We need a quadcopter for surveillance work: police and border posts that want to look over a ridge or a crowd by day and by night. It should have folding propellers and a stabilised day and thermal camera. We build to order, about 50 a year, often one customer at a time. Each brings his own radio, so radios must be easy to reach and antennas should screw onto normal SMA threads. It's a fairly premium product: reliability comes first, but we can't pay for tooling that 50 sets a year won't carry.

It has to hover for 27 minutes on about 730 W with the camera on, and take another 0.5 kg of customer kit at the nose for shorter flights. Keep it under 6.5 kg ready to fly without that kit, with full thrust at least twice the loaded weight. With only the propellers folded it must fit the vehicle bay, 1,100 x 650 x 600 mm high. The camera should pan 130 degrees each way, look straight down and 20 degrees above the horizon. Crews land on stubble and on slopes up to 15 degrees, so I want 100 mm of air under the camera. Expect dust, 40 °C and a passing shower. The battery must swap without tools and refuse to go on backwards. Our field chargers are for 22.2 V six-cell packs with XT60 plugs.

We have a small workshop with machine tools, printers and an electronics bench. Local firms do casting, moulding, sheet work, composites, machining, circuit boards and finishing.

**Design reasoning**

**What the numbers ask for**

At the limit the craft weighs 6.5 + 0.5 = 7 kg, or 69 N, so full thrust must reach 138 N. I take motors that give 39 N each on a fresh pack, 156 N in all. That 39 N at an arm's end is the main load case in flight.

Hovering for 27 minutes at 730 W takes 730 x 0.45 = 329 Wh. A six-cell pack with three cells in parallel holds 18 x 3.7 x 4.5 = 300 Wh and fails. Four in parallel hold 400 Wh, so hover uses 82%. The 24 cells weigh 1.68 kg.

**A wide X that folds only its blades**

Slow, large propellers save power, so I choose 432 mm discs. Spread, they cover about 1,210 x 880 mm, which is why the blades fold.

A square X with motors 450 mm apart would pack well. But its discs would pass 6 mm from the 192 mm dome and strike upright antennas behind it. A square X with a 900 mm diagonal clears them but packs about 730 mm deep, against 650.

I therefore set the arms 30 degrees either side of the cross axis, with the motors 450 mm from the centre. They stand 779 mm apart across and 450 mm fore and aft. The masts clear the discs by almost 150 mm. The arms can stay rigid, with no hinge to wear. The price is only about 18 mm between the front and rear discs.

**Arms and hub under 39 N**

Each arm is a 20 x 18 carbon tube held by two pairs of milled aluminium clamps, 48 and 78 mm from the centre. At the outer clamp's pin hole the moment is 39 x 0.372 = 14.5 N m. With the hole taken out, the section modulus is about 216 mm³, so the stress is 67 MPa before the hole's own concentration. A bending test of a drilled tube must show what it bears. Spring pins stop the tube from turning; acetal plugs stop the hub and pod clamps from crushing it.

The clamps sit between two 2 mm aluminium plates, 30 mm apart. The lower plate runs on to form the nose and tail, so neither needs a joint at the hub.

**Motors and folding propellers**

The motors are 5008 outrunners driving directly. Even if all of the 730 W reached the shafts, hover at 4,400 rpm would need 730 / 4 / 461 = 0.40 N m a motor, against 0.45 rated. Full throttle draws up to 127 A in all: 127 / 4 x 0.0227 = 0.72 N m, against 0.9 peak. With the kit, the front motors lift up to 6.5 x 9.81 / 4 + 2.5 = 18.4 N each and hover on 0.72 x 18.4 / 39 = 0.34 N m. Two 696 bearings carry each shaft, with a spacer between their inner rings so that the end screw doesn't load the balls.

Each blade turns on a 5 mm shoulder screw held at both ends, by a milled bar below and a flat strap above. A blade of about 18 g, centred 100 mm from the shaft, pulls 0.018 x 691² x 0.1 = 860 N at 6,600 rpm. Its eye has (20 - 7) x 6 = 78 mm² beside the bush, so it sees 11 MPa before notch and fatigue, which a long spin test of warm blades must cover. Spin throws the blades out; a locknut's friction holds them when parked.

**Battery below, camera in front**

The pack's case is 69 mm high and won't go into a 30 mm hub. On top it would crowd the satellite receiver. It hangs below, on two 12 mm carbon rails 76 mm apart. Shoes slide on from behind, and a sprung plunger drops behind a wedge. A fence meets that wedge if the pack is reversed.

A camera under the battery would need legs about 93 mm longer, and the craft would stand 625 mm high. At the nose its mount takes up the pack's height instead. The cells sit 14 mm aft of the middle to help balance it. The rails stick out about 29 mm ahead of the nose for customer kit. Centred on those ends, 231 mm ahead of the hub's centre, 0.5 kg asks for 0.5 x 9.81 x (0.231 + 0.225) / 0.45 = 5.0 N more from the front pair of motors and hardly changes the rear.

**Holding the picture still**

Yaw, roll and pitch each have a direct-drive motor of 0.03 N m. Their axes cross inside the head, so they mainly work against leftover imbalance. The 25 g pitch motor sits 29.5 mm to one side, which is 0.007 N m on the roll axis before the solid idler side offsets it. The gimbal hangs on four silicone balls, and two keeper screws catch it if a ball lets go. The head is milled aluminium because it also cools the cameras and the video encoder.

**Making fifty a year**

- Flat plates are laser-cut 6061, anodised. One thickness, 2 mm, serves them all.
- Pods, covers, battery case, leg clamps and gimbal arms are PA12 sintered from powder. It needs no tools and allows hollow shapes; its M3 threads are metal inserts. The pack's printed parts are a flame-retardant grade.
- Motor bases, bells and shafts are turned, with related seats cut in one chucking. Clamps, hub bars and camera head are milled.
- Blades are moulded in PA6-GF30. There are 400 a year, 200 of each hand, and I accept two moulds for the sake of their 0.8 mm edges and even weight. The EPDM feet are moulded too.
- Tubes, motor windings, cells, radios, cameras and connectors are bought.

**Current, signals and weather**

The main leads run from the pack through a 160 A plug to a board between the hub plates, then through an XT60 to each arm. The board's thin tracks alone could overheat at 127 A, so a copper bar of 6 x 2 mm is soldered along each of the two main ones: 12 mm², against 8.4 in the lead that feeds it. The bars lie only 5 mm apart in a hub open to damp and dust, so they and the board's soldered joints get a coat of insulating lacquer. Two 14 AWG wires and a signal lead run inside the tube to a controller in the pod. Gimbal leads pass through the hollow motor shafts.

Nothing in the flight current's path can open by itself. I prefer a warning to a fuse that drops the craft, but a short circuit has no cut-off either, and that need is missed. A fuse at the pack's plus busbar must carry the drives' 160 A peak and open only on a short. Its rating in a warm pack has to be worked out, and so has a firm, insulated seat, for only about 10 mm is free above the cells.

The dome cap overlaps a lip and squeezes a 3 mm foam gasket to 2 mm. The hub below it stays open for cooling air. Rain that falls through a motor leaves by drains in the pod. The compass sits on a shelf, over 80 mm above the power board.

**Building and opening it**

Motors, arms, gimbal and battery are built as units. The power board, rail bridge and battery socket go on the lower plate, then the arms, then the equipped upper plate closes the hub. Legs, nose, rails, gimbal and dome follow; balanced propellers go on last, after the motors' directions are checked.

Three screws free the dome cap and expose both radios. The gimbal comes off with four screws and one plug.

**Check against the brief**

- Hover, 27 minutes at 730 W: met on stored energy; power to be tested. With 0.5 kg of kit expect nearer 24 minutes.
- Mass under 6.5 kg: met on the budget of 5.16 kg. A cautious piece-by-piece tally comes nearer 5.9 kg, so it must be weighed.
- Thrust of twice the loaded weight: met on a fresh pack, 156 / 69 = 2.3 even at 7 kg. It falls as the pack drains: with a 380 rpm/V winding, an estimated 126 N at 22.2 V would be 2.0 times the weight at 6.4 kg and 1.8 times at 7 kg. Keeping 138 N at 22.2 V takes propellers turning 5% faster, √(138 / 126) = 1.05. The load eats part of a winding's gain, so the winding is about 10% faster, 420 rpm/V, and the speed controllers cap it at 6,600 rpm to spare arms and blades. Full throttle draws up to 115 x 1.1 = 127 A. The thrust at 22.2 V is to be tested.
- Payload of 0.5 kg: met for lift and trim; the kit brings its own clamps for the rails.
- Vehicle bay: met, about 920 x 550 x 532 mm, with the propeller bars turned square to the arms and the blades folded inward.
- Camera travel: met. Control limits are 150 degrees each way, 90 down and 25 up. The legs enter the picture to the sides, and the battery cuts into it when the camera looks back and up.
- Air under the camera: met, about 113 mm at full roll.
- Slope of 15 degrees: met at rest. Foot centres are 163 mm fore and aft; even with the centre of mass at arm height, 322 mm, it tips at about 27 degrees, or 24 with the kit at the nose. Touchdown isn't shown: one leg may land first, and the load on its clamp and arm has to be worked out.
- Battery swap and reversal: met by latch and fence.
- Charger: met, 22.2 V and XT60.
- Radios and antennas: met for access, by three screws, and for SMA threads. The seats suit radios of 50 x 28 x 14 mm with screws 58 mm apart; each customer must give his radio's size before the upper plate is cut.
- Dust, shower and 40 °C: to be tested. Long full-throttle runs may overheat the power board in spite of its copper bars, and each arm's XT60 then carries 127 / 4 = 32 A, against 30 A continuous and 60 A peak. So the controllers must limit how long full throttle lasts, or the arms need larger plugs. Board and plugs then need a full-throttle run in 40 °C air.
- Volume of 50: suited to these processes. Cost, including the moulds: not costed. Quotes for the blade and foot moulds must be spread over 50 sets a year before any is ordered.

Three more weak spots are mine. The narrow disc gap may cost efficiency and noise, so both must be measured in hover. The printed gimbal arm's first mode is estimated near 50 Hz, below the 73 Hz of hovering rotors, so picture shake needs a test. Plain PA12 is not flame-retardant, so the cell holders and the pack's other printed parts are sintered in a grade that is; it may be more brittle, so the shoes need a load test.

The fuse is not in the model below yet, and it holds up the release.

design.py (build123d, millimetres) builds the pieces and their assembly, and ends with product, the parts list, where each made piece names the folder of its shop programs. Its other words: bodies: what moves as one, the first standing still; joins: how the copies of a body hold; joints: a tree, each at 0 in the pose drawn; holds_by: the pair that keeps a setting, or hand, or load; stops: copies that meet at the end of a range; cables: drawn only; order: each copy with the way it comes from, and how far; show: about six seconds of the product at work; in_place: wound, tied or threaded where it sits; yearly: how many are made in a year; spec: the ratings, loads, sizes and flows of such a product; aside: pushed off its place meanwhile; drives: what moves each axis; tools: tool points with their payload; balances: it walks, flies, swims or balances. Part 1 of 4:

FILE: design.py
"""Wide-X quadcopter with folding 17 inch propellers, a slung battery and a three-axis day and thermal camera."""

import math
from functools import cache

from build123d import *


# Layout. Arms 1 to 4 are rear right, rear left, front left and front right; the nose points to -y.
ARM_ANGLES = (30, 150, 210, 330)
ARM_Z, MOTOR_R, LEG_R = 322, 450, 326
SHEET = 2
M2_FREE, M3_FREE, M4_FREE = 2.4, 3.4, 4.5
INSERT_D, INSERT_BOSS, INSERT_DEEP = 4, 7.5, 7.5  # seat of an M3 x 6 heat-set insert
CAP_HEADS = {2: (3.8, 1.5), 3: (5.5, 2.5), 4: (7, 3)}  # ISO 4762: head and key
PILOT_D, PILOT_BOSS = 1.7, 5.5  # seat of a 2.2 tapping screw
LEAD_IN, PRINT_PLAY, PLASTIC_PRESS = 0.4, 0.3, 0.04
WASHER_4, WASHER_3, THICK_WASHER_3 = (9, 4.3, 0.8), (7, 3.2, 0.5), (9, 3.2, 1)  # ISO 7089 and DIN 7349: outside, bore, height

# Carbon tubes and their plugs
ARM_D, ARM_BORE, ARM_FROM, ARM_TO = 20, 18, 43, 396
LEG_D, LEG_BORE, LEG_TOP = 30, 28, 19  # the leg ends LEG_TOP under the arm's axis
RAIL_D, RAIL_BORE, RAIL_X, RAIL_Z, RAIL_FROM, RAIL_TO = 12, 10, 38, 289, -246, 85
PLUG_D, PLUG_BORE, PLUG_LONG, PLUG_RIM_D, PLUG_RIM = 18.1, 15, 42, 19.6, 1.5
PIN_D, PIN_LONG, PIN_SEAT = 3, 26, 3.1  # ISO 8752 spring pins clock each arm in the hub, and its leg and pod on it
LEG_PINS, POD_PIN_X = (-14, 14), -75  # along the arm, from the leg's and the motor's axis

# Hub
CLAMP_W, CLAMP_T, CLAMP_H, CLAMP_GAP, CLAMP_BOLT, CLAMP_EDGE = 34, 7, 15, 0.3, 13.5, 1
CLAMP_R = (48, 78)  # the outer clamp takes the pin
LOWER_Z, UPPER_Z = ARM_Z - CLAMP_H, ARM_Z + CLAMP_H  # the plates' inner faces
DECK_Z, UNDER_Z = UPPER_Z + SHEET, LOWER_Z - SHEET  # their outer faces
LOWER_R, UPPER_R = 91, 86.5
NOSE_HALF, NOSE_END, NOSE_FLARE, TAIL_HALF, TAIL_END = 51, -214, (-102, 78, -46), 53, 106
POST_AT, POST_AF = (18, 78), 5.5
DECK_WINDOW, DECK_SLOT, DECK_SLOT_Y, DECK_NOTCH = (66, 42), (20, 8), 37, (71, -7, 22)
AIR_WINDOW, AIR_Y, SIDE_WINDOW, SIDE_X = (36, 44), 30, (44, 18), 57
UPPER_RELIEF, LOWER_RELIEF, RADIO_WINDOW, TAIL_WINDOW = (44, 59, 17), (40, 62, 23), (42, 20), (24, 26, 72)  # x, y, diameter; long, wide, y
NOSE_LEAD_Y, GROMMET_HOLE, GROMMET_BORE, DATA_HOLE, DATA_BORE, GROMMET_LIP = -73, 9, 6.5, 4, 1.8, 1.5

# Power board
BOARD_HALF, BOARD_FROM, BOARD_TO, BOARD_T = 26, -64, 73, 1.6
BOARD_HOLES = [(x, y) for x in (-19.5, 19.5) for y in (-59, 67)]
STANDOFF_D, STANDOFF_LONG = 4.2, 6  # M3 clinch standoffs and nuts take the same hole
BOARD_Z = UNDER_Z + STANDOFF_LONG
INLET_Y, INLET_HOLE, MAIN_LEAD, TIE_BITE = 65, 5, 6.5, 1  # the two 8 AWG leads: their pads, their size, and how far a tie squeezes their silicone
SOCKET_PITCH, SOCKET_FROM, SOCKET_TO, CONTACT_D = 14, 84, 110, 9  # QS9
QS9_W, QS9_H, QS9_IN, QS9_GRIP, QS9_WAIST = 30, 15, 11, 20, 1
STRAP_Y, STRAP_W, STRAP_T, STRAP_SCREW_X = 99.5, 8, 2, 21  # the strap over the socket's waist
FEED_R, FEED_APART, FEED_HOLE = 20, 3.6, 4.5  # each arm's XT60 socket
XT60, XT60_BODY, XT60_NOSE, XT60_HOOD, XT60_CUPS, XT60_PIN = (16, 8.2, 2.5), 7, 6, 13, 3.5, 3.5  # long, wide, keyed corner; four heights; its pins
OUTLETS = {"controller": (-13, -23), "radio": (13, -23), "gimbal": (0, -59)}
POWER_BAR, POWER_BAR_AT = (6, 76, 2), (5.5, 23)  # wide, long, thick: from the leads' pads to the last arm sockets, between the two rows

# Electronics on the upper plate
BALL_D, BALL_H, BALL_NECK, BALL_LIP = 12, 12, 6.5, (9, 1.5)
TRAY, TRAY_BALLS, TRAY_Z = (48, 78), (17, 32), DECK_Z + BALL_H
AUTOPILOT, FC_PORT_Y, FC_PORT_Z = (39, 52, 16), 16, 8
RADIO, RADIO_Y, RADIO_EAR, RADIO_PORT_Y = (50, 28, 14), 58, (29, 8), 8
SHELF, SHELF_POST_X, SHELF_POST, GNSS_D, GNSS_H, GNSS_SCREW_X = 130, 60, 55, 50, 15, 16
SHELF_Z = DECK_Z + SHELF_POST

# Dome: rows of height and radius over the corners
FACETS, DOME_WALL = 14, 1.5
BAND = [(LOWER_Z, 92), (312, 96), (354, 96)]
BAND_TOP, DOME_R = BAND[-1]
GASKET_T, GASKET_FITTED, LIP_H, LUG_T = 3, 2, 11, 4
CAP = [(BAND_TOP + GASKET_FITTED, DOME_R), (374, DOME_R), (404, 80), (435, 45)]
CROWN_D, CROWN_DEEP, CROWN_DISC = 78, 1.5, 58
CAP_SCREW_Z, CAP_SCREW_FACETS = 361, (3, 7, 11)  # facets counted from the nose
SMA_D, SMA_PITCH, SMA_HOLE, SMA_PAD, SMA_WALL, SMA_TAIL, SMA_LONG = 6.35, 0.706, 6.5, 13, 3, 9, 11  # SMA, 1/4-36
SMA_AF = 8
WHIP_Z, WHIP_X, WHIP_LONG, VIDEO_Y = 321, 144, 205, 19
MAST_X, MAST_PAD_Y, MAST_Y, MAST_Z, MAST_TOP, MAST_D = 36, 90, 116, 346.5, 532, 15
MAST_HEEL, MAST_STEM, SADDLE_WALL, SADDLE_TOP, SADDLE_ARM = 8, 11, 2, 364, (13, 6)
COUPLING_D, COUPLING_FROM, COUPLING_TO = 9, 5.5, 18

# Leg clamp and foot
EYE_D, EYE_LONG, SOCKET_AF, SOCKET_DEEP, SLIT = 27, 40, 35, 53, 1
RIB_W, PINCH_Z, PINCH_HALF, PINCH_POCKET, CROSS_Z = 19, -14, 12, 11, -46
PINCH_SEAT, PINCH_SEAT_D, LEG_SOCKET = 11, 9.6, LEG_D + 0.2  # the socket's play leaves the pinch bolt's force to the arm
WINDOW_R, WINDOW_Z = 7, -37
FOOT_D, FOOT_H, FOOT_COLLAR_D, FOOT_COLLAR_Z, FOOT_FLOOR, FOOT_WALL = 66, 36, 36, 22, 14, 3.5

# Pod, about the point where the motor's axis meets the arm's
POD_PLAN = [(50, 17), (13, 32), (-13, 32), (-50, 19)]
POD_TOP, POD_BOTTOM, POD_EDGE, POD_WALL, POD_CORNERS = 3, -15, 7, 2, (10, 40, 40, 10)
SLEEVE = [(-103, 17, 13.5, -12.5), (-50, 18, 17.5, -14)]  # x, half width, top, bottom
SLEEVE_BEVEL, SLEEVE_SCREW_X, SLEEVE_SCREW_Y, SLEEVE_SEAT = 6, (-91, -58), 13.5, 6.5
LID_SCREWS = (40, 11)
ESC, ESC_X, ESC_WINDOW = (54, 26, 8), -4, (44, 18)
DRAIN, DRAIN_Y, DRAIN_X = (22, 5), 19, (-36, 31)
HOOD_HALF, HOOD_FLOOR, HOOD_TAB, LAMP_X, LAMP, LAMP_LEAD_Z = 16, -59, 4, 67, (36, 24, 11), -5

# Motor 5008, from the top of its plate
MOTOR_Z = POD_TOP + SHEET
BASE_D, BASE_T, BASE_H, BASE_SHOULDER, BASE_BORE, BASE_PCD = 56, 5, 27, 21, 13, 25
BASE_WINDOW, SPOKE, WINDOW_CORNER = (16, 25.5), 5, 2.6
BEARING_696, BEARING_623 = (6, 15, 5, 8.9), (3, 10, 4, 5.2)  # bore, outside, width, inner ring
STATOR_D, STATOR_BORE, STATOR_Z, STATOR_H, SLOTS, TOOTH_W, COIL = 50, 19, 14, 8, 24, 1.8, (15.5, 23, 3)
STATOR_SEAT, BEARING_SEAT = STATOR_BORE - 0.04, BEARING_696[1] - 0.015  # room for the stator's adhesive, and an N7 seat for the 696 bearings
RING_D, RING_BORE, RING_Z, RING_TO, MAGNETS, AIR_GAP = 57, 55, 9, 28, 28, 0.3
BELL_D, BELL_TOP, BELL_BOSS, BELL_UNDER, BELL_SPIGOT = 58, 37, 24, 30, 4
VENTS, VENT, VENT_SPOKE = 6, (14.5, 24.5), 4
SHAFT_SEAT, SHAFT_PRESS, SHAFT_HEAD, SHAFT_HEAD_T, SHAFT_TAP = 8, 0.03, 10, 2.5, 7  # a 696 bearing wants shoulders of 7.6 at least
SHAFT_END = 0.5  # the shaft ends inside the lower bearing, so the end screw's washer bears on the inner ring
SPACER_D, SPACER_BORE, SPACER_LEAD_IN, SPACER_LONG = 8, 6.1, 0.3, BASE_H - 2 * BEARING_696[2]
PROP_PCD = 16

# Propeller
PIVOT_X, PIVOT_D, ROOT_D, ROOT_T, WASHER_T = 34, 5, 20, 6, 1
BUSH = (7, 5.05, 5.8)  # outside, bore, length
BAR_T, BAR_W, BAR_END, BAR_POST, STOP_W, STOP_T, STOP_H, FOLD = 2.5, 24, 16, 22, 11, 3, 4.5, 98
BAR_GAP = ROOT_T + 2 * WASHER_T
ROOT_Z, STRAP_Z = BELL_TOP + BAR_T + BAR_GAP / 2, BELL_TOP + BAR_T + BAR_GAP
SHOULDER_LONG, PIVOT_THREAD = SHEET + BAR_GAP + BAR_T - 0.5, 7
BLADE_LONG, BLADE_DROOP, DROOP_POWER = 182, 24, 2.5  # the droop lies in the thin outer half, which straightens in flight without loading the root
BLADE = [  # from the pivot: station, leading edge, trailing edge, pitch angle, thickness, thickness at the edges
    (ROOT_D / 2, ROOT_D / 2, -ROOT_D / 2, 0, ROOT_T, ROOT_T), (22, 19, -10.5, 13, 4.5, 2.6), (50, 18, -25, 15, 2.8, 0.9), (176, 10.8, -10.8, 6.5, 1.3, 0.8), (BLADE_LONG, 7.5, -10, 6, 1.2, 0.8)]
BAR_ANGLES = (-22, 3, 29, -23)
BLADE_ANGLES = ((88, -93), (83, -97), (93, -96), (89, -85))

# Nose
BOX_HALF, BOX_FROM, BOX_TO, BOX_FLOOR, BOX_WALL = 50, -211, -107, 271, 2
BOX_SCREWS = [(s * x, y) for s in (1, -1) for x, y in ((46, -207), (46, -137), (46, -112), (29, -112))]
RAIL_RING, RAIL_RING_OUT, RAIL_BOSS, BATTERY_STOP = 26, 5, 17, -90
NOSE_LEAD_Z, NOSE_DROP_Y, RAIL_PLAY = 293, -124, 0.4
BRIDGE_TO, BRIDGE_T, BRIDGE_BOSS, BRIDGE_WEB, BRIDGE_PEG, BRIDGE_SCREW = 104, 3.5, 6.5, 4, 18, (48, 90)
GUIDE_LONG, GUIDE_TIP, FENCE = 8, 6, (47, 52)  # the rails' tapered ends, and the fence that stops a reversed pack
LATCH_X, LATCH_Y, LATCH_BOSS = 52, 93, 16
LATCH_PIN, LATCH_STROKE, LATCH_THREAD, LATCH_NUT, LATCH_KNOB = 5, 5, (8, 12), (10, 5), (18, 12)  # GN 717 index plunger, M8

# Battery, from the middle of the case's underside
CASE_Z, CASE_HALF, CASE_H, CASE_FROM, CASE_TO, CASE_WALL = 201, 92, 69, -90, 99, 1.6
CASE_SHOULDER, CASE_CORNER, CASE_RIB_CORNER, CASE_PANEL, CASE_PANEL_H = 10, 8, 15, 74, 4
CASE_RIBS, CASE_RIB_H, CASE_RIB_OUT = (0, 24, 48), 5, 3
LID_FROM, LID_TO, LID_HOOPS, CASE_GRIP = -124, -76, (-105, -82), 24
LID_GROW = CASE_WALL + PRINT_PLAY
CASE_SCREWS = [(s * 85.5, z) for s in (1, -1) for z in (5.8, 62.5)]
SHOE_TO, SHOE_D, SHOE_WEB, SHOE_SLOT, SHOE_FLARE = 95, 16, 3.5, BRIDGE_WEB + 1, (0.9, 6)
CATCH_X, CATCH_H, CATCH_RAMP, CATCH_LAND = 51, 9, 22, 8  # the wedge on the right shoe, behind which the latch drops
CATCH_PLAY = 1  # between the wedge and the latch's pin, with the pack against its stop
SEAL_W, SEAL_LEDGE, SEAL_STOP, VENT_D = 3.5, 1.6, 5.4, 2.5
CELL_D, CELL_LONG, CELL_POCKET, CELL_PITCH, PACK_Y = 21.55, 70.2, 22, 23, 14  # 21700 cells at their largest, aft of the middle for balance
HOLDER_T, HOLDER_LIP, HOLDER_FINS = 7, 1, (-2.5 * CELL_PITCH, 0.5 * CELL_PITCH)
BUS_T, BUS_W, BUS_TAB, SENSE_TAB = 0.3, 2 * CELL_PITCH - 7, 31, (6, 27)
DIVIDER, DIVIDER_T, LINK_H = (6 * CELL_PITCH, 48), 1, 6
PAD, PAD_CORNER, PAD_T, PAD_FITTED = (130, 42), 8, 6, 4
BLOCK_LONG = CELL_LONG + 2 * (HOLDER_LIP + BUS_T)
PACK_Z = CASE_H / 2
BLOCK_X = [CASE_TO - CASE_WALL - PAD_FITTED - BLOCK_LONG / 2 - k * (BLOCK_LONG + DIVIDER_T) for k in range(2)]
PACK_END = BLOCK_X[1] - BLOCK_LONG / 2 - PAD_FITTED
PUSH_Y, PUSH_D, PUSH_BORE, PUSH_GUSSET, PACK_PLATE_H = (-38, 46), 11, 8, (3, 18, 6), 12  # gusset: thick, deep at the post and at its ends
BMS, BMS_X, BMS_Y, BMS_SCREWS, BMS_PORT = (60, 46), -108, 4, (26, 19), 24
PLUS_OUT, MINUS_OUT, DATA_OUT, CHARGE_Y, CHARGE_Z = (-108, 39), (-108, 15), (-98, 39), -20, 39  # where the leads leave the cap
CHARGE_PLUG, CHARGE_SLOPE, CHARGE_SLEEVE = (-166, CHARGE_Y, 252), 26, 31

# Gimbal, about the point where its three axes cross
GIMBAL_Y, GIMBAL_Z, GIMBAL_ROLL = -172, 154, -18
HANGER_POSTS, HANGER_H, GIMBAL_BALLS = (27.5, 27), 8, (17, 14)  # the hanger passes between the rails
KEEPER_X, KEEPER_D, KEEPER_HEAD, KEEPER_HOLE, KEEPER_SLACK = 22.5, 5, (10, 2), 7.5, 2  # anti-drop screws, clear of the hanger until a ball lets go
GIMBAL_PLATE_Z = UNDER_Z - HANGER_H - BALL_H - SHEET
GIMBAL_BASE, GIMBAL_BASE_Z, GIMBAL_SCREWS, COLLAR = (60, 58), 234, (25, 24), (35, 10)
GIMBAL_BOARD, GIMBAL_BOARD_Z, GIMBAL_BOARD_SCREW, GIMBAL_LEAD_Z = 50, 14, 15.25, 26
GIMBAL_PORT, GIMBAL_WALL, BASE_DIMPLE = (15, 6), 1.6, (13, 11)  # the socket's window; the dimple's diameter and height
SERVO_D, SERVO_H, SERVO_BORE, SERVO_PCD, SERVO_LEAD, SERVO_GRIP = 28, 13, 5.5, 16, 11, 3  # 2204 gimbal motors
HEAD, HEAD_TOP_R, HEAD_FOOT_R, HEAD_EDGE, FACE_T = (46, 44, 64), 17, 11, 4, 8
HEAD_WALL, HEAD_FLOOR, HEAD_CORNER, FACE_FLOOR, FACE_LOBE, FACE_PILOT, PILOT_PLAY = 1.2, 1.5, 5.5, 2, 6, (0.8, 1), 0.05
IDLER_PAD, MOTOR_PAD, LEDGE_W = (4.5, 9), (SERVO_GRIP, 19), 7  # thick and wide
YOKE_T, YOKE_BACK, YOKE_BEND, YOKE_WAIST, IDLER_GAP = 7, 39.5, 17, 24, WASHER_3[2]
YOKE_X, IDLER_X = HEAD[0] / 2 + SERVO_H, -30  # the inner faces of the yoke's arms
IDLER_SEAT = BEARING_623[1] + 0.03  # reamed; the bearing stops on the head's washer and is bonded there
ROLL_Y, YAW_Z = YOKE_BACK + YOKE_T + SERVO_H, GIMBAL_BASE_Z - SERVO_H - GIMBAL_Z
YAW_ARM_T, YAW_ARM_W, YAW_WALL, YAW_BEND, YAW_KNEE, YAW_HUB, GROOVE_W, GROOVE_DEEP = 13, 26, 2, 26, 20, (32, 18), 5, 2.8
YAW_STOP, ROLL_STOP, PITCH_STOPS = 155, 45, (-30, 95)  # 5 degrees beyond the controller's limits
YAW_POST, YAW_LUG_H, ROLL_PEG, PITCH_PEG_R, PITCH_TRACK = (6, 21), 4, 7, 10, 4.4  # the post's diameter and radius
LENSES = {"thermal": (-8.5, 21, 21, 13), "day": (17, 11, 14, 7)}  # height, barrel, body, glass
FACE_SINK, FACE_TAP, KEY_WAY, FACE_WALL = (4.2, 2), 7, 4.4, 1.9
MODULE_DEEP, BARREL_H, LENS_EDGE = 17, FACE_FLOOR - 0.4, 0.4
FACE_SCREWS, VIDEO_BOARD, VIDEO_SCREW_Z = ((-7, -28.5), (15.5, 24.5)), (26, 40), 16
LEAD_BUSH, LEAD_SEAT = (6, 4), 6.1  # a bonded bush keeps the lead off the shell's edge
ENCODER, GAP_PAD = (14, 1.5), 0.8  # the chip behind the video board, and its pad of 1 as squeezed
VIDEO_BOARD_Y = HEAD[1] / 2 - HEAD_FLOOR - GAP_PAD - ENCODER[1]

UP = (Align.CENTER, Align.CENTER, Align.MIN)
DOWN = (Align.CENTER, Align.CENTER, Align.MAX)
CUT, KEEP = Mode.SUBTRACT, Mode.INTERSECT
X, Y, Z = Vector(1, 0, 0), Vector(0, 1, 0), Vector(0, 0, 1)


def polar(r, angle):
    return r * math.cos(math.radians(angle)), r * math.sin(math.radians(angle))


def corners(x, y):
    return [(x, y), (-x, y), (-x, -y), (x, -y)]


def circle_of(pcd, count, start):
    return [polar(pcd / 2, start + 360 * k / count) for k in range(count)]


def facing(origin, way, x_dir=None):
    """The place of a piece whose z axis points that way."""
    return Location(Plane(origin=origin, z_dir=way, x_dir=x_dir))


def across(y):
    """The sketch plane (x, z) at y; it extrudes toward -y."""
    return Plane.XZ.offset(-y)


def rod(d, start, end, mode=Mode.ADD):
    """A round boss or hole between two points."""
    way = Vector(end) - Vector(start)
    with Locations(facing(start, way)):
        Cylinder(d / 2, way.length, align=UP, mode=mode)


def block(xs, ys, zs, mode=Mode.ADD):
    """A box between two values on each axis."""
    with Locations((sum(xs) / 2, sum(ys) / 2, sum(zs) / 2)):
        Box(*(abs(b - a) for a, b in (xs, ys, zs)), mode=mode)


def outline(points, radii=0, plane=Plane.XY):
    """A polygon with rounded corners: one radius for all, or one for each."""
    with BuildSketch() as sketch:
        with BuildLine():
            Polyline(*points, close=True)
        make_face()
        for point, radius in zip(points, radii if isinstance(radii, (list, tuple)) else [radii] * len(points)):
            if radius:
                fillet(sketch.vertices().sort_by_distance((*point, 0))[0], radius)
    face = sketch.face()
    return plane * (face if face.normal_at().Z > 0 else -face)


def turned(profile):
    """Revolves a profile of (radius, z) about z."""
    revolve(outline(profile, plane=Plane.XZ), Axis.Z)


def holes(d, places):
    """Round holes in the sketch being drawn."""
    with Locations(*places):
        Circle(d / 2, mode=CUT)


def windows(count, radii, spoke):
    """Sector windows between straight spokes; the first lies on +x."""
    with BuildSketch() as sketch:
        Circle(radii[1])
        Circle(radii[0], mode=CUT)
        with PolarLocations(radii[1], count, 180 / count):
            Rectangle(2 * radii[1], spoke, mode=CUT)
        fillet(sketch.vertices(), WINDOW_CORNER)
    return sketch.sketch


def on_arms(*points):
    """Points given along and across an arm, on all four arms."""
    return [tuple(Vector(*point).rotate(Axis.Z, angle))[:2] for angle in ARM_ANGLES for point in points]


CLAMP_BOLTS = on_arms(*((r, s * CLAMP_BOLT) for r in CLAMP_R for s in (1, -1)))
FEED_PADS = on_arms((FEED_R, FEED_APART), (FEED_R, -FEED_APART))
RADIO_BOLTS = corners(RADIO_EAR[0], RADIO_Y + RADIO_EAR[1])
HANGER_BOLTS = [(x, GIMBAL_Y + y) for x, y in corners(*HANGER_POSTS)]
BRIDGE_BOLTS = [(s * BRIDGE_SCREW[0], BRIDGE_SCREW[1]) for s in (1, -1)]
STRAP_BOLTS = [(s * STRAP_SCREW_X, STRAP_Y) for s in (1, -1)]
KEEPERS = [(KEEPER_X, 0), (-KEEPER_X, 0)]
VIDEO_SCREWS = [(0, VIDEO_SCREW_Z), (0, -VIDEO_SCREW_Z)]
PLUG_PINS = (CLAMP_R[1] - ARM_FROM, ARM_TO - MOTOR_R - POD_PIN_X)  # from the tube's ends to the hub's and the pod's pin
SHELF_BOLTS = [(SHELF_POST_X, 0), (-SHELF_POST_X, 0)]
SLEEVE_BOLTS = [(x, s * SLEEVE_SCREW_Y) for x in SLEEVE_SCREW_X for s in (1, -1)]
MOTOR_BOLTS, PROP_BOLTS, SERVO_BOLTS = circle_of(BASE_PCD, 4, 45), circle_of(PROP_PCD, 4, 45), circle_of(SERVO_PCD, 3, 60)
PIVOTS = [(-PIVOT_X, 0), (PIVOT_X, 0)]
CELL_GRID = [((i - 2.5) * CELL_PITCH, (j - 0.5) * CELL_PITCH) for i in range(6) for j in range(2)]
FLAT = math.cos(math.pi / FACETS)  # a facet's distance from the axis, for each mm of radius
CAP_SCREW_WAYS = [Vector(*polar(1, 360 * k / FACETS - 90)) for k in CAP_SCREW_FACETS]
LIP_R = DOME_R - DOME_WALL - PRINT_PLAY
SMA_SEATS = [  # on the band's inner face, pointing out: two side whips, two masts, the video antenna
    *[facing((s * (DOME_R - SMA_WALL), 0, WHIP_Z), s * X, Z) for s in (1, -1)],
    *[facing((s * MAST_X, MAST_PAD_Y - SMA_WALL, MAST_Z), Y, Z) for s in (1, -1)],
    facing((DOME_R - SMA_WALL, VIDEO_Y, WHIP_Z), X, Z)]


# ---------------------------------------------------------------- hub

def make_lower_plate():
    flare_from, flare_x, flare_y = NOSE_FLARE
    nose = [(NOSE_HALF, NOSE_END), (NOSE_HALF, flare_from), (flare_x, flare_y)]
    with BuildPart() as plate:
        with BuildSketch() as sketch:
            Circle(LOWER_R)
            add(outline(nose + [(-x, y) for x, y in reversed(nose)], (4, 20, 0, 0, 20, 4)))
            add(outline([(TAIL_HALF, 0), (TAIL_HALF, TAIL_END), (-TAIL_HALF, TAIL_END), (-TAIL_HALF, 0)], (0, 6, 6, 0)))
            holes(M3_FREE, CLAMP_BOLTS + corners(*POST_AT) + BOX_SCREWS + HANGER_BOLTS + BRIDGE_BOLTS + STRAP_BOLTS)
            holes(STANDOFF_D, BOARD_HOLES)
            holes(GROMMET_HOLE, [(0, NOSE_LEAD_Y)])
            with Locations((0, AIR_Y), (0, -AIR_Y)):  # cooling air for the power board and the radios
                RectangleRounded(*AIR_WINDOW, 8, mode=CUT)
            with Locations((SIDE_X, 0), (-SIDE_X, 0)):
                SlotOverall(*SIDE_WINDOW, mode=CUT)
            with Locations((0, TAIL_WINDOW[2])):
                RectangleRounded(*TAIL_WINDOW[:2], 6, mode=CUT)
            holes(LOWER_RELIEF[2], corners(*LOWER_RELIEF[:2]))
        extrude(amount=SHEET)
    return plate.part


def make_upper_plate():
    notch_x, notch_from, notch_to = DECK_NOTCH
    with BuildPart() as plate:
        with BuildSketch():
            Circle(UPPER_R)
            RectangleRounded(*DECK_WINDOW, 4, mode=CUT)
            with Locations((0, DECK_SLOT_Y)):
                SlotOverall(*DECK_SLOT, mode=CUT)
            with Locations(*[(s * UPPER_R, (notch_from + notch_to) / 2) for s in (1, -1)]):
                RectangleRounded(2 * (UPPER_R - notch_x), notch_to - notch_from, 3, mode=CUT)
            holes(M3_FREE, CLAMP_BOLTS + corners(*POST_AT) + SHELF_BOLTS)
            holes(STANDOFF_D, RADIO_BOLTS)
            holes(UPPER_RELIEF[2], corners(*UPPER_RELIEF[:2]))
            with Locations((0, RADIO_Y), (0, -RADIO_Y)):
                RectangleRounded(*RADIO_WINDOW, 5, mode=CUT)
            holes(BALL_NECK, corners(*TRAY_BALLS))
        extrude(amount=SHEET)
    return plate.part


def make_root_clamp():  # one half; the gap between two halves lets the bolts squeeze the tube
    half = CLAMP_W / 2
    with BuildPart() as clamp:
        with BuildSketch(Plane.YZ):
            add(outline([(half, CLAMP_GAP), (half, CLAMP_H), (-half, CLAMP_H), (-half, CLAMP_GAP)], (0, CLAMP_EDGE, CLAMP_EDGE, 0)))
            Circle(ARM_D / 2, mode=CUT)
        extrude(amount=CLAMP_T / 2, both=True)
        with Locations(*[(0, s * CLAMP_BOLT, CLAMP_H) for s in (1, -1)]):
            Hole(M3_FREE / 2)
        with Locations((0, 0, CLAMP_H)):
            Hole(PIN_SEAT / 2)
    return clamp.part


def make_tube(d, bore, long):
    with BuildPart() as tube:
        with BuildSketch():
            Circle(d / 2)
            Circle(bore / 2, mode=CUT)
        extrude(amount=long)
    return tube.part


def make_arm():  # x is up; the four pin holes are drilled in one jig
    with BuildPart() as arm:
        add(make_tube(ARM_D, ARM_BORE, ARM_TO - ARM_FROM))
        rod(PIN_D, *[(s * ARM_D, 0, CLAMP_R[1] - ARM_FROM) for s in (1, -1)], CUT)
        for r in (*(LEG_R + x for x in LEG_PINS), MOTOR_R + POD_PIN_X):
            rod(PIN_D, *[(0, s * ARM_D, r - ARM_FROM) for s in (1, -1)], CUT)
    return arm.part


def make_leg():
    with BuildPart() as leg:
        add(make_tube(LEG_D, LEG_BORE, ARM_Z - LEG_TOP - FOOT_FLOOR))
        rod(M3_FREE, *[(0, s * LEG_D, ARM_Z + CROSS_Z - FOOT_FLOOR) for s in (1, -1)], CUT)
    return leg.part


def make_tube_plug():  # keeps the clamps from crushing the tube and the wires off its edge
    r, bore = PLUG_D / 2, PLUG_BORE / 2
    with BuildPart() as plug:
        turned([(bore, -PLUG_RIM), (PLUG_RIM_D / 2, -PLUG_RIM), (PLUG_RIM_D / 2, 0), (r, 0), (r, PLUG_LONG - 1), (r - LEAD_IN, PLUG_LONG), (bore, PLUG_LONG)])
        for z, way in zip(PLUG_PINS, (X, Y)):  # one plug serves both ends of the arm
            rod(M3_FREE, Z * z - way * PLUG_D, Z * z + way * PLUG_D, CUT)
    return plug.part


def make_power_board():
    with BuildPart() as board:
        with BuildSketch():
            with Locations((0, (BOARD_FROM + BOARD_TO) / 2)):
                RectangleRounded(2 * BOARD_HALF, BOARD_TO - BOARD_FROM, 2)
            holes(3.2, BOARD_HOLES)
            holes(INLET_HOLE, [(s * SOCKET_PITCH / 2, INLET_Y) for s in (1, -1)])
            holes(FEED_HOLE, FEED_PADS)
        extrude(amount=BOARD_T)
    return board.part


def make_power_bar():  # soldered along a main track, which is too thin for full throttle
    wide, long, thick = POWER_BAR
    with BuildPart() as bar:
        with BuildSketch():
            RectangleRounded(wide, long, 1)
        extrude(amount=thick)
    return bar.part


def make_socket_strap():  # lies in the battery socket's waist, and takes the push and pull of the plug
    half, high = QS9_W / 2 - QS9_WAIST, QS9_H - QS9_WAIST
    foot, top = STRAP_SCREW_X + STRAP_W / 2, high + STRAP_T
    side = [(half + 0.2, 0), (foot, 0), (foot, STRAP_T), (half + STRAP_T + 1, STRAP_T), (half + STRAP_T + 1, top)]
    with BuildPart() as strap:
        extrude(outline([(half + 0.2, high), *side, *[(-x, z) for x, z in reversed(side)], (-half - 0.2, high)], (0, 0, 0, 0, 0.8, 2, 2, 0.8, 0, 0, 0, 0), Plane.XZ), STRAP_W / 2, both=True)
        with Locations(*[(x, 0, STRAP_T) for x, _ in STRAP_BOLTS]):
            Hole(M3_FREE / 2)
    return strap.part


def make_tray():
    with BuildPart() as tray:
        with BuildSketch():
            RectangleRounded(*TRAY, 7)
            RectangleRounded(24, 36, 5, mode=CUT)
            holes(BALL_NECK, corners(*TRAY_BALLS))
        extrude(amount=SHEET)
    return tray.part


def make_shelf():  # lifts the compass away from the power wires
    with BuildPart() as shelf:
        with BuildSketch() as sketch:
            SlotOverall(SHELF, 12)
            Circle(GNSS_D / 2)
            fillet(sketch.vertices().filter_by(lambda v: abs(v.X) < GNSS_D / 2 - 0.1), 10)
            holes(M3_FREE, SHELF_BOLTS + [(GNSS_SCREW_X, 0), (-GNSS_SCREW_X, 0)])
            Circle(10, mode=CUT)
        extrude(amount=SHEET)
    return shelf.part


# ---------------------------------------------------------------- dome

def faceted(rows, mode=Mode.ADD, ruled=True):
    """A faceted body through rows of height and radius, with a facet toward the nose."""
    loft([outline(circle_of(2 * r, FACETS, 0), plane=Plane.XY.offset(z)) for z, r in rows], ruled=ruled, mode=mode)


def make_dome_band():
    lip_in = LIP_R - DOME_WALL
    with BuildPart() as band:
        faceted(BAND)
        faceted([(BAND_TOP, LIP_R), (BAND_TOP + LIP_H - 1, LIP_R), (BAND_TOP + LIP_H, LIP_R - LEAD_IN)])
        for x in (MAST_X, -MAST_X):  # a saddle keeps each mast upright and out of the propellers
            (wide, thick), seat, floor = SADDLE_ARM, MAST_D + 2 * PRINT_PLAY, MAST_Z - MAST_HEEL - 0.5
            block((x - wide / 2, x + wide / 2), (POST_AT[1], MAST_Y), (floor - thick, floor))
            with BuildSketch(Plane.XY.offset(floor - SADDLE_WALL)):
                with Locations((x, MAST_Y)):
                    Circle(seat / 2 + SADDLE_WALL)
                    Rectangle(seat + 2 * SADDLE_WALL, MAST_D / 3, align=(Align.CENTER, Align.MIN))
                with Locations((x, MAST_Y + MAST_D / 3)):
                    Rectangle(2 * seat, seat, align=(Align.CENTER, Align.MIN), mode=CUT)
            extrude(amount=SADDLE_TOP - floor + SADDLE_WALL)
            with BuildSketch(Plane.XY.offset(floor)):
                with Locations((x, MAST_Y + seat / 2)):
                    SlotCenterToCenter(seat, seat, rotation=90)
            extrude(amount=SADDLE_TOP - floor, mode=CUT)
            rod(MAST_STEM + 2 * PRINT_PLAY, (x, MAST_Y - MAST_D, MAST_Z), (x, MAST_Y, MAST_Z), CUT)
        faceted([*[(z, r - DOME_WALL) for z, r in BAND[:2]], (BAND_TOP - 6, DOME_R - DOME_WALL), (BAND_TOP - 2, lip_in), (BAND_TOP + LIP_H, lip_in)], CUT)
        for x, y in corners(*POST_AT):  # lugs on the upper plate
            block((x - 4.5, x + 4.5), (math.copysign(POST_AT[1] - 4.5, y), math.copysign(DOME_R * FLAT - DOME_WALL + 1, y)), (DECK_Z, DECK_Z + LUG_T))
            rod(M3_FREE, (x, y, DECK_Z), (x, y, DECK_Z + LUG_T), CUT)
        for way in CAP_SCREW_WAYS:
            seat = way * LIP_R * FLAT + Z * CAP_SCREW_Z
            rod(INSERT_BOSS, seat - way, seat - way * 6)
            rod(INSERT_D, seat, seat - way * 6, CUT)
        with Locations(*SMA_SEATS), Locations((0, 0, SMA_WALL)):
            Cylinder(SMA_PAD / 2, 8, align=DOWN)
        with BuildSketch(*SMA_SEATS):  # these pockets hold the jacks' hexagons against turning
            RegularPolygon((SMA_AF + PRINT_PLAY) / 2, 6, major_radius=False)
        extrude(amount=-8, mode=CUT)
        with Locations(*SMA_SEATS):
            Cylinder(SMA_HOLE / 2, SMA_WALL, align=UP, mode=CUT)
        for angle in ARM_ANGLES:
            with BuildSketch(Plane(origin=(0, 0, ARM_Z - ARM_D), x_dir=(0, 0, 1), z_dir=(*polar(1, angle), 0))):
                SlotCenterToCenter(2 * ARM_D, ARM_D + 1)
            extrude(amount=DOME_R + 5, mode=CUT)
        block((-QS9_W / 2 - 1, QS9_W / 2 + 1), (POST_AT[1], DOME_R), (LOWER_Z, LOWER_Z + QS9_H + 1), CUT)
    return band.part


def make_dome_cap():
    top = CAP[-1][0]
    with BuildPart() as cap:
        faceted(CAP[:2])
        faceted(CAP[1:], ruled=False)
        faceted([(z, r - DOME_WALL) for z, r in CAP[:2]], CUT)
        faceted([*[(z, r - DOME_WALL) for z, r in CAP[1:3]], (top - CROWN_DEEP - DOME_WALL, CAP[3][1] + 1)], CUT, ruled=False)
        with Locations((0, 0, top)):
            Cone(CROWN_D / 2 - CROWN_DEEP, CROWN_D / 2, CROWN_DEEP, align=DOWN, mode=CUT)
            Cone(CROWN_DISC / 2 + CROWN_DEEP, CROWN_DISC / 2, CROWN_DEEP, align=DOWN)
        with Locations((0, 0, top - DOME_WALL)):
            Cone(CROWN_DISC / 2, CROWN_DISC / 2 - CROWN_DEEP, CROWN_DEEP, align=DOWN, mode=CUT)
        for way in CAP_SCREW_WAYS:
            rod(M3_FREE, way * (DOME_R - 8) + Z * CAP_SCREW_Z, way * DOME_R + Z * CAP_SCREW_Z, CUT)
    return cap.part


def make_dome_gasket():  # keeps rain out of the cap's seam; below it the dome is open to cooling air
    with BuildPart() as gasket:
        with BuildSketch():
            RegularPolygon(DOME_R, FACETS)
            RegularPolygon(LIP_R, FACETS, mode=CUT)
        extrude(amount=GASKET_T)
    return gasket.part


# ---------------------------------------------------------------- legs

def make_leg_clamp():
    """A slit tee: one bolt pinches the arm, the other goes through the leg, and two pins keep the leg from swinging."""
    waist, flat = -LEG_TOP - 5, SOCKET_AF / 2 * math.tan(math.pi / 8)

    def octagon(long, wide, z, x, y):
        return outline([(long, -y), (long, y), (x, wide), (-x, wide), (-long, y), (-long, -y), (-x, -wide), (x, -wide)], plane=Plane.XY.offset(z))

    with BuildPart() as clamp:
        rod(EYE_D, (-EYE_LONG / 2, 0, 0), (EYE_LONG / 2, 0, 0))
        loft([octagon(EYE_LONG / 2 - 1, EYE_D / 2 - 1.5, -2, EYE_LONG / 2 - 4, 7), *[octagon(SOCKET_AF / 2, SOCKET_AF / 2, z, flat, flat) for z in (waist, -SOCKET_DEEP)]], ruled=True)
        with BuildPart():  # the rib that carries the pinch bolt
            extrude(outline([(SOCKET_AF / 2, waist), (SOCKET_AF / 2, EYE_D / 2 - 0.3), (-SOCKET_AF / 2, EYE_D / 2 - 0.3), (-SOCKET_AF / 2, waist)], (0, 14, 14, 0), Plane.YZ), RIB_W / 2, both=True)
            flank = [(RIB_W / 2, EYE_D), (RIB_W / 2, 0), (flat, waist)]
            extrude(outline(flank + [(-x, z) for x, z in reversed(flank)], plane=Plane.XZ), SOCKET_AF, both=True, mode=KEEP)
        for side in (1, -1):
            with BuildSketch(across(side * PINCH_HALF)):
                with Locations((0, PINCH_Z + EYE_D / 2)):
                    SlotCenterToCenter(EYE_D, PINCH_POCKET, rotation=90)
            extrude(amount=-side * 10, mode=CUT)
            rod(PINCH_SEAT_D, (0, -side * PINCH_SEAT, PINCH_Z), (0, -side * SOCKET_AF, PINCH_Z), CUT)
        rod(ARM_D, (-EYE_LONG, 0, 0), (EYE_LONG, 0, 0), CUT)
        rod(LEG_SOCKET, (0, 0, -LEG_TOP), (0, 0, -SOCKET_DEEP), CUT)
        with Locations((0, 0, -SOCKET_DEEP)):
            Cone(LEG_SOCKET / 2 + LEAD_IN, LEG_SOCKET / 2, LEAD_IN, align=UP, mode=CUT)
        for side in (1, -1):
            with Locations(facing((side * EYE_LONG / 2, 0, 0), -side * X)):
                Cone(ARM_D / 2 + LEAD_IN, ARM_D / 2, LEAD_IN, align=UP, mode=CUT)
            with BuildSketch(Plane(origin=(0, 0, WINDOW_Z), x_dir=Z, z_dir=(1, side, 0))) as window:
                RegularPolygon(WINDOW_R, 3)
                fillet(window.vertices(), 2)
            extrude(amount=SOCKET_AF, both=True, mode=CUT)
        for x in LEG_PINS:
            rod(PIN_D - PLASTIC_PRESS, (x, -EYE_D, 0), (x, EYE_D, 0), CUT)
        block((-EYE_LONG, EYE_LONG), (-SLIT / 2, SLIT / 2), (-SOCKET_DEEP, 0), CUT)
        for d, z in ((M4_FREE, PINCH_Z), (M3_FREE, CROSS_Z)):
            rod(d, (0, -SOCKET_AF, z), (0, SOCKET_AF, z), CUT)
    return clamp.part


def make_foot():
    r, collar, socket = FOOT_D / 2, FOOT_COLLAR_D / 2, LEG_D / 2 + 0.05
    with BuildPart() as foot:
        with BuildSketch(Plane.XZ):
            with BuildLine():
                Polyline((r, 3), (r, 0), (r - FOOT_WALL - 1, 0), (collar + 1, FOOT_FLOOR - FOOT_WALL), (0, FOOT_FLOOR - FOOT_WALL),  # hollow sole
                         (0, FOOT_FLOOR), (socket, FOOT_FLOOR), (socket, FOOT_H - 1), (socket + LEAD_IN, FOOT_H), (collar - 0.5, FOOT_H), (collar + 1, FOOT_COLLAR_Z))
                RadiusArc((collar + 1, FOOT_COLLAR_Z), (r, 3), -90)
            make_face()
        revolve(axis=Axis.Z)
    return foot.part


# ---------------------------------------------------------------- pods

def pod_plan(inset, z=0):
    plan = outline(POD_PLAN + [(x, -y) for x, y in reversed(POD_PLAN)], POD_CORNERS + POD_CORNERS[::-1])
    return Pos(0, 0, z) * (Face(plan.outer_wire().offset_2d(-inset)) if inset else plan)


def sleeve():
    """The bevelled sleeve round the tube's end, whole."""
    sections = []
    for x, half, top, bottom in SLEEVE:
        side = [(half - SLEEVE_BEVEL, bottom), (half, bottom + SLEEVE_BEVEL - 1), (half, top - SLEEVE_BEVEL), (half - SLEEVE_BEVEL - 2, top)]
        sections.append(outline(side + [(-y, z) for y, z in reversed(side)], 5, Plane.YZ.offset(x)))
    loft(sections, ruled=True)


def tube_seat():
    mouth, pin = SLEEVE[0][0], PIN_LONG / 2 + 0.5
    rod(PIN_SEAT, (POD_PIN_X, -pin, 0), (POD_PIN_X, pin, 0), CUT)  # the pin's ends lie between the halves, and set the motor upright
    rod(ARM_D, (mouth, 0, 0), (ARM_TO + PLUG_RIM - MOTOR_R, 0, 0), CUT)
    with Locations(facing((mouth, 0, 0), X)):
        Cone(ARM_D / 2 + LEAD_IN, ARM_D / 2, LEAD_IN, align=UP, mode=CUT)


def make_pod():
    floor, (mouth, *_), (root, *_) = POD_BOTTOM + POD_WALL, *SLEEVE
    with BuildPart() as pod:
        sleeve()
        split(bisect_by=Plane.XY.offset(-CLAMP_GAP), keep=Keep.BOTTOM)
        block((root - 1, root + POD_EDGE), (-9, 9), (SLEEVE[1][3] + 0.5, POD_BOTTOM + POD_EDGE))
        with BuildPart() as tub:
            extrude(pod_plan(0, POD_TOP), POD_TOP - POD_BOTTOM, dir=-Z)
            fillet(tub.edges().group_by(Axis.Z)[0], POD_EDGE)
        with BuildPart(mode=CUT) as room:
            extrude(pod_plan(POD_WALL, POD_TOP), POD_TOP - floor, dir=-Z)
            fillet(room.edges().group_by(Axis.Z)[0], POD_EDGE - POD_WALL)
            for side in (1, -1):  # solid ribs lead the thrust from the inner bosses into the sleeve
                block((root, -LID_SCREWS[0]), (side * (LID_SCREWS[1] - INSERT_BOSS / 2 + 0.5), side * POD_PLAN[1][1]), (POD_BOTTOM, POD_TOP), CUT)
        for x, y in corners(*LID_SCREWS):
            rod(INSERT_BOSS, (x, y, floor - 0.2), (x, y, POD_TOP))
            rod(INSERT_D, (x, y, POD_TOP), (x, y, POD_TOP - INSERT_DEEP), CUT)
        for x, y in SLEEVE_BOLTS:
            rod(INSERT_D, (x, y, 0), (x, y, -INSERT_DEEP), CUT)
        tube_seat()
        with BuildSketch(Plane.YZ.offset(root - 3)):  # the wires' way in
            with Locations((0, -3)):
                RectangleRounded(13, 8, 2)
        extrude(amount=POD_WALL + 7, mode=CUT)
        with BuildSketch(Plane.XY.offset(POD_BOTTOM)):  # the controller's heat spreader lies over this window
            with Locations((ESC_X, 0)):
                RectangleRounded(*ESC_WINDOW, 3)
            with Locations((0, DRAIN_Y), (0, -DRAIN_Y)):  # rain that comes through the motor drains on all four sides of it
                SlotOverall(*DRAIN)
            with Locations(*[(x, 0) for x in DRAIN_X]):
                Circle(DRAIN[1] / 2)
        extrude(amount=POD_WALL, mode=CUT)
        rod(4, (LID_SCREWS[0], 0, LAMP_LEAD_Z), (POD_PLAN[0][0] + 1, 0, LAMP_LEAD_Z), CUT)  # vent and lamp lead
    return pod.part


def make_pod_cap():
    root, _, top, _ = SLEEVE[1]
    with BuildPart() as cap:
        sleeve()
        split(bisect_by=Plane.XY.offset(CLAMP_GAP), keep=Keep.TOP)
        extrude(outline([(root - 5, top + 1), (root, top - 6), (root + 1, top + 1)], plane=Plane.XZ), ARM_D, both=True, mode=CUT)
        tube_seat()
        with Locations(*[(x, y, top) for x, y in SLEEVE_BOLTS]):
            CounterBoreHole(M3_FREE / 2, 3.2, top - SLEEVE_SEAT)
        for x, y in SLEEVE_BOLTS:  # the seats open to the side
            block((x - 3.2, x + 3.2), (y, 2 * y), (SLEEVE_SEAT, top), CUT)
    return cap.part


def make_motor_plate():
    with BuildPart() as plate:
        with BuildSketch():
            add(pod_plan(0))
            add(windows(4, BASE_WINDOW, SPOKE), mode=CUT)
            Circle(BASE_BORE / 2, mode=CUT)
            holes(M3_FREE, corners(*LID_SCREWS) + MOTOR_BOLTS)
        extrude(amount=SHEET)
    return plate.part


def make_light_hood():
    """Hangs on the outer end of the front left pod; its fin shades the lamp."""
    end, top, toe = POD_PLAN[0][0] + PRINT_PLAY, MOTOR_Z + HOOD_TAB, LAMP_X + LAMP[0] / 2 + 5
    heel = LAMP_X - LAMP[0] / 2 - 4
    with BuildPart() as hood:
        extrude(outline([(LID_SCREWS[0] - 5, MOTOR_Z), (end, MOTOR_Z), (end, POD_BOTTOM), (heel, POD_BOTTOM - 6), (heel, HOOD_FLOOR), (toe, HOOD_FLOOR),
                         (end + 8, -8), (end + 5, top), (LID_SCREWS[0] - 5, top)], plane=Plane.XZ), HOOD_HALF, both=True)
        extrude(outline([(end + 5, -6), (toe + 2, -12), (toe - 5, -36), (toe + 6, HOOD_FLOOR), (toe - 2, HOOD_FLOOR)], (0, 1, 6, 2, 0), across(POD_WALL - HOOD_HALF)), POD_WALL)
        extrude(outline([(end + 2, -2), (end + 2, POD_BOTTOM - 1), (heel + 2, POD_BOTTOM - 7), (heel + 2, HOOD_FLOOR + 2), (toe - 4, HOOD_FLOOR + 2), (end + 5.5, -8)],
                        plane=Plane.XZ), HOOD_HALF - POD_WALL, both=True, mode=CUT)
        rod(12, (LAMP_X, 0, HOOD_FLOOR), (LAMP_X, 0, HOOD_FLOOR + 2), CUT)
        rod(6, (end, 0, LAMP_LEAD_Z - 1), (end + 3, 0, LAMP_LEAD_Z - 1), CUT)
        with Locations(*[(LID_SCREWS[0], side * LID_SCREWS[1], top) for side in (1, -1)]):
            CounterBoreHole(M3_FREE / 2, 3.2, HOOD_TAB - SHEET, HOOD_TAB)
    return hood.part


# ---------------------------------------------------------------- motors

def make_motor_base():
    seat, deep, bore, tube = BEARING_SEAT / 2, BEARING_696[2], BASE_BORE / 2, STATOR_SEAT / 2
    with BuildPart() as base:
        turned([(seat + LEAD_IN, 0), (BASE_D / 2 - LEAD_IN, 0), (BASE_D / 2, LEAD_IN), (BASE_D / 2, BASE_T - LEAD_IN), (BASE_D / 2 - LEAD_IN, BASE_T),
                (BASE_SHOULDER / 2, BASE_T), (BASE_SHOULDER / 2, STATOR_Z), (tube, STATOR_Z), (tube, BASE_H - LEAD_IN), (tube - LEAD_IN, BASE_H),
                (seat + LEAD_IN, BASE_H), (seat, BASE_H - LEAD_IN), (seat, BASE_H - deep), (bore, BASE_H - deep), (bore, deep), (seat, deep), (seat, LEAD_IN)])
        extrude(windows(4, BASE_WINDOW, SPOKE), BASE_T, mode=CUT)
        for x, y in MOTOR_BOLTS:  # M3
            rod(3, (x, y, 0), (x, y, BASE_T), CUT)
    return base.part


def bell_outside():
    spigot, r = RING_BORE / 2 - 0.02, BELL_D / 2
    return [(spigot - LEAD_IN, RING_TO - BELL_SPIGOT), (spigot, RING_TO - BELL_SPIGOT + LEAD_IN), (spigot, RING_TO), (r, RING_TO), (r, BELL_UNDER),
            (r - 1.5, BELL_UNDER + 1), (BELL_BOSS / 2, BELL_TOP - 2), (BELL_BOSS / 2, BELL_TOP)]


def bell_inside():
    return [(SHAFT_SEAT / 2, BELL_UNDER), (BELL_BOSS / 2, BELL_UNDER), (RING_BORE / 2 - 1.5, RING_TO + 0.5), (RING_BORE / 2 - 1.5, RING_TO - BELL_SPIGOT)]

def make_motor_bell():
    with BuildPart() as bell:
        turned([*bell_outside(), (SHAFT_SEAT / 2 + LEAD_IN, BELL_TOP), (SHAFT_SEAT / 2, BELL_TOP - LEAD_IN), *bell_inside()])
        extrude(windows(VENTS, VENT, VENT_SPOKE), BELL_TOP, mode=CUT)
        for x, y in PROP_BOLTS:  # M3
            rod(3, (x, y, BELL_UNDER), (x, y, BELL_TOP), CUT)
    return bell.part


def shaft_profile():
    """From the lower end up: bearing seat, shoulder, press seat, and the head that pilots the propeller."""
    r, seat, head, top = BEARING_696[0] / 2, (SHAFT_SEAT + SHAFT_PRESS) / 2, SHAFT_HEAD / 2 - 0.02, BELL_TOP + SHAFT_HEAD_T
    return [(r - 0.3, SHAFT_END), (r, SHAFT_END + 0.3), (r, BASE_H), (seat - 0.1, BASE_H), (seat, BASE_H + 0.4), (seat, BELL_TOP), (head, BELL_TOP), (head, top - LEAD_IN), (head - LEAD_IN, top)]


def make_motor_shaft():
    with BuildPart() as shaft:
        turned([(0, SHAFT_END), *shaft_profile(), (0, BELL_TOP + SHAFT_HEAD_T)])
        rod(3, (0, 0, 0), (0, 0, SHAFT_TAP), CUT)  # M3
        rod(2.5, (0, 0, 0), (0, 0, SHAFT_TAP + 2), CUT)
    return shaft.part


def make_bearing_spacer():  # the end screw clamps both inner rings through it, and not through the balls
    with BuildPart() as spacer:
        turned([(SPACER_BORE / 2, 0), (SPACER_D / 2, 0), (SPACER_D / 2, SPACER_LONG),
                (SPACER_BORE / 2 + SPACER_LEAD_IN, SPACER_LONG), (SPACER_BORE / 2, SPACER_LONG - SPACER_LEAD_IN)])
    return spacer.part


def make_stator():
    with BuildPart() as stator:
        with BuildSketch(Plane.XY.offset(STATOR_Z)):
            Circle(STATOR_D / 2)
            Circle(COIL[1] + 0.5, mode=CUT)
            with PolarLocations(STATOR_D / 2, SLOTS, 180 / SLOTS):
                Rectangle(4, 1.4, mode=CUT)
            with PolarLocations((COIL[0] + COIL[1]) / 2, SLOTS):
                Rectangle(COIL[1] - COIL[0] + 2, TOOTH_W)
            Circle(COIL[0] - 0.5)
            Circle(STATOR_BORE / 2, mode=CUT)
        extrude(amount=STATOR_H)
    return stator.part


def make_winding():
    inner, outer, head = COIL
    with BuildPart() as coil:
        with BuildSketch(Plane.YZ.offset(inner)):
            with Locations((0, STATOR_Z + STATOR_H / 2)):
                RectangleRounded(3.8, STATOR_H + 2 * head, 1.5)
                Rectangle(TOOTH_W, STATOR_H, mode=CUT)
        extrude(amount=outer - inner)
    with BuildPart() as winding:
        with PolarLocations(0, SLOTS):
            add(coil.part)
        turned([(inner - 1.5, STATOR_Z - 1.4), (inner + 1, STATOR_Z - 1.4), (inner + 1, STATOR_Z - 0.3), (inner - 1.5, STATOR_Z - 0.3)])  # the links between the coils
    return winding.part


def make_magnet_ring():
    with BuildPart() as ring:
        with BuildSketch(Plane.XY.offset(RING_Z)):
            Circle(RING_D / 2)
            Circle(RING_BORE / 2, mode=CUT)
        extrude(amount=RING_TO - RING_Z)
        with BuildSketch(Plane.XY.offset(STATOR_Z - 1)):
            with PolarLocations(STATOR_D / 2 + AIR_GAP, MAGNETS):
                Rectangle((RING_BORE - STATOR_D) / 2, 4.6, align=(Align.MIN, Align.CENTER))
        extrude(amount=STATOR_H + 2)
    return ring.part


# ---------------------------------------------------------------- propellers

def bar_plan():
    """Round ends at the pivots, widening to the middle on common tangents."""
    end, middle = BAR_END / 2, BAR_W / 2
    lean = 90 - math.degrees(math.asin((middle - end) / PIVOT_X))
    (mx, my), (ex, ey) = polar(middle, lean), polar(end, lean)
    with BuildSketch() as sketch:
        with BuildLine():
            for s in (1, -1):
                ThreePointArc((-mx, s * my), (0, s * middle), (mx, s * my))
                ThreePointArc((s * (PIVOT_X + ex), ey), (s * (PIVOT_X + end), 0), (s * (PIVOT_X + ex), -ey))
                for t in (1, -1):
                    Line((s * mx, t * my), (s * (PIVOT_X + ex), t * ey))
        make_face()
    return sketch.sketch


STOP_X = PIVOT_X - (ROOT_D / 2 - STOP_W / 2 * math.cos(math.radians(FOLD))) / math.sin(math.radians(FOLD))  # the blade's neck meets this rib when folded


def make_hub_bar():
    with BuildPart() as bar:
        extrude(bar_plan(), BAR_T)
        Cylinder(BAR_POST / 2, BAR_T + BAR_GAP, align=UP)
        for side in (1, -1):
            block((side * (STOP_X - STOP_T), side * STOP_X), (-STOP_W / 2, STOP_W / 2), (BAR_T, BAR_T + STOP_H))
        with BuildSketch():
            Circle(SHAFT_HEAD / 2)
            with Locations(*PROP_BOLTS):
                Circle(M3_FREE / 2)
            with Locations(*PIVOTS):
                Circle(PIVOT_D / 2)
        extrude(amount=BAR_T + BAR_GAP, mode=CUT)
    return bar.part


def make_hub_strap():
    with BuildPart() as strap:
        with BuildSketch():
            add(bar_plan())
            holes(M3_FREE, PROP_BOLTS)
            holes(PIVOT_D, PIVOTS)
        extrude(amount=SHEET)
    return strap.part


def chord_height(station, pitch, y):
    """The height of a blade's chord line: it is pitched, and droops toward the tip."""
    neck = BLADE[0][0]
    return y * math.tan(math.radians(pitch)) - BLADE_DROOP * ((station - neck) / (BLADE_LONG - neck)) ** DROOP_POWER


def aerofoil(station, lead, trail, pitch, thick, edge):
    """A flat-bottomed section with a land at each edge, where the mould parts."""
    sides = []
    for share, sign in ((0.85, 1), (0.15, -1)):
        points = []
        for u in (0, 0.04, 0.12, 0.25, 0.45, 0.7, 1):
            y, fullness = lead + (trail - lead) * u, 2.95 * u ** 0.6 * (1 - u)
            points.append(Vector(station, y, chord_height(station, pitch, y) + sign * (edge / 2 + share * (thick - edge) * fullness)))
        sides.append(points)
    upper, lower = sides
    return Face(Wire([Edge.make_spline(upper, parameters=[0, 0.07, 0.16, 0.29, 0.48, 0.72, 1]), Edge.make_line(upper[-1], lower[-1]),
                      Edge.make_spline(lower[::-1], parameters=[0, 0.28, 0.52, 0.71, 0.84, 0.93, 1]), Edge.make_line(lower[0], upper[0])]))


def blade_spans():
    """Between each two rows of the blade, four sections at even steps: its edges run straight from corner to corner."""
    return [[[u + (v - u) * k / 3 for u, v in zip(a, b)] for k in range(4)] for a, b in zip(BLADE, BLADE[1:])]


@cache
def make_blade_ccw():
    with BuildPart() as blade:
        for span in blade_spans():
            loft([aerofoil(*row) for row in span])
        with BuildSketch():
            Circle(ROOT_D / 2)
            Rectangle(BLADE[0][0], ROOT_D, align=(Align.MIN, Align.CENTER))
            Circle(BUSH[0] / 2, mode=CUT)
        extrude(amount=ROOT_T / 2, both=True)
    return blade.part


def make_blade_cw():
    with BuildPart() as blade:
        add(make_blade_ccw())
        mirror(about=Plane.XZ, mode=Mode.REPLACE)
    return blade.part


# ---------------------------------------------------------------- nose and rails

def make_nose_box():
    middle = (BOX_FROM + BOX_TO) / 2
    with BuildPart() as box:
        with BuildSketch(Plane.XY.offset(BOX_FLOOR)):
            with Locations((0, middle)):
                RectangleRounded(2 * BOX_HALF, BOX_TO - BOX_FROM, 4)
        extrude(amount=UNDER_Z - BOX_FLOOR)
        chamfer(box.edges().group_by(Axis.Z)[0], 1.5)
        with BuildSketch(Plane.XY.offset(BOX_FLOOR + BOX_WALL)):
            with Locations((0, middle)):
                RectangleRounded(2 * (BOX_HALF - BOX_WALL), BOX_TO - BOX_FROM - 2 * BOX_WALL, 2)
        extrude(amount=UNDER_Z - BOX_FLOOR, mode=CUT)
        with BuildSketch(Plane.XY.offset(BOX_FLOOR)):  # the gimbal goes in from below
            with Locations((0, GIMBAL_Y)):
                RectangleRounded(2 * HANGER_POSTS[0] + INSERT_BOSS + 2, 2 * HANGER_POSTS[1] + INSERT_BOSS + 2, 4)
        extrude(amount=BOX_WALL, mode=CUT)
        for x, y in BOX_SCREWS:
            rod(INSERT_BOSS, (x, y, UNDER_Z), (x, y, UNDER_Z - INSERT_DEEP - 1.5))
        for x in (RAIL_X, -RAIL_X):
            with Locations(facing((x, BOX_FROM + 1, RAIL_Z), -Y)):
                Cylinder(RAIL_RING / 2, RAIL_RING_OUT, align=UP)
                with Locations((0, 0, RAIL_RING_OUT)):
                    Cone(RAIL_RING / 2, RAIL_RING / 2 - 2, 1.5, align=UP)
            rod(RAIL_BOSS, (x, BOX_FROM + 1, RAIL_Z), (x, BOX_FROM + 6, RAIL_Z))
            rod(RAIL_BOSS, (x, BOX_TO - 8, RAIL_Z), (x, BATTERY_STOP, RAIL_Z))
            rod(RAIL_D + RAIL_PLAY, (x, RAIL_FROM, RAIL_Z), (x, BATTERY_STOP, RAIL_Z), CUT)
        for x, y in BOX_SCREWS:
            rod(INSERT_D, (x, y, UNDER_Z), (x, y, UNDER_Z - INSERT_DEEP), CUT)
        rod(GROMMET_HOLE, (0, BOX_TO, NOSE_LEAD_Z), (0, BOX_TO - BOX_WALL, NOSE_LEAD_Z), CUT)
        rod(GROMMET_HOLE, (0, NOSE_DROP_Y, BOX_FLOOR), (0, NOSE_DROP_Y, BOX_FLOOR + BOX_WALL), CUT)
    return box.part
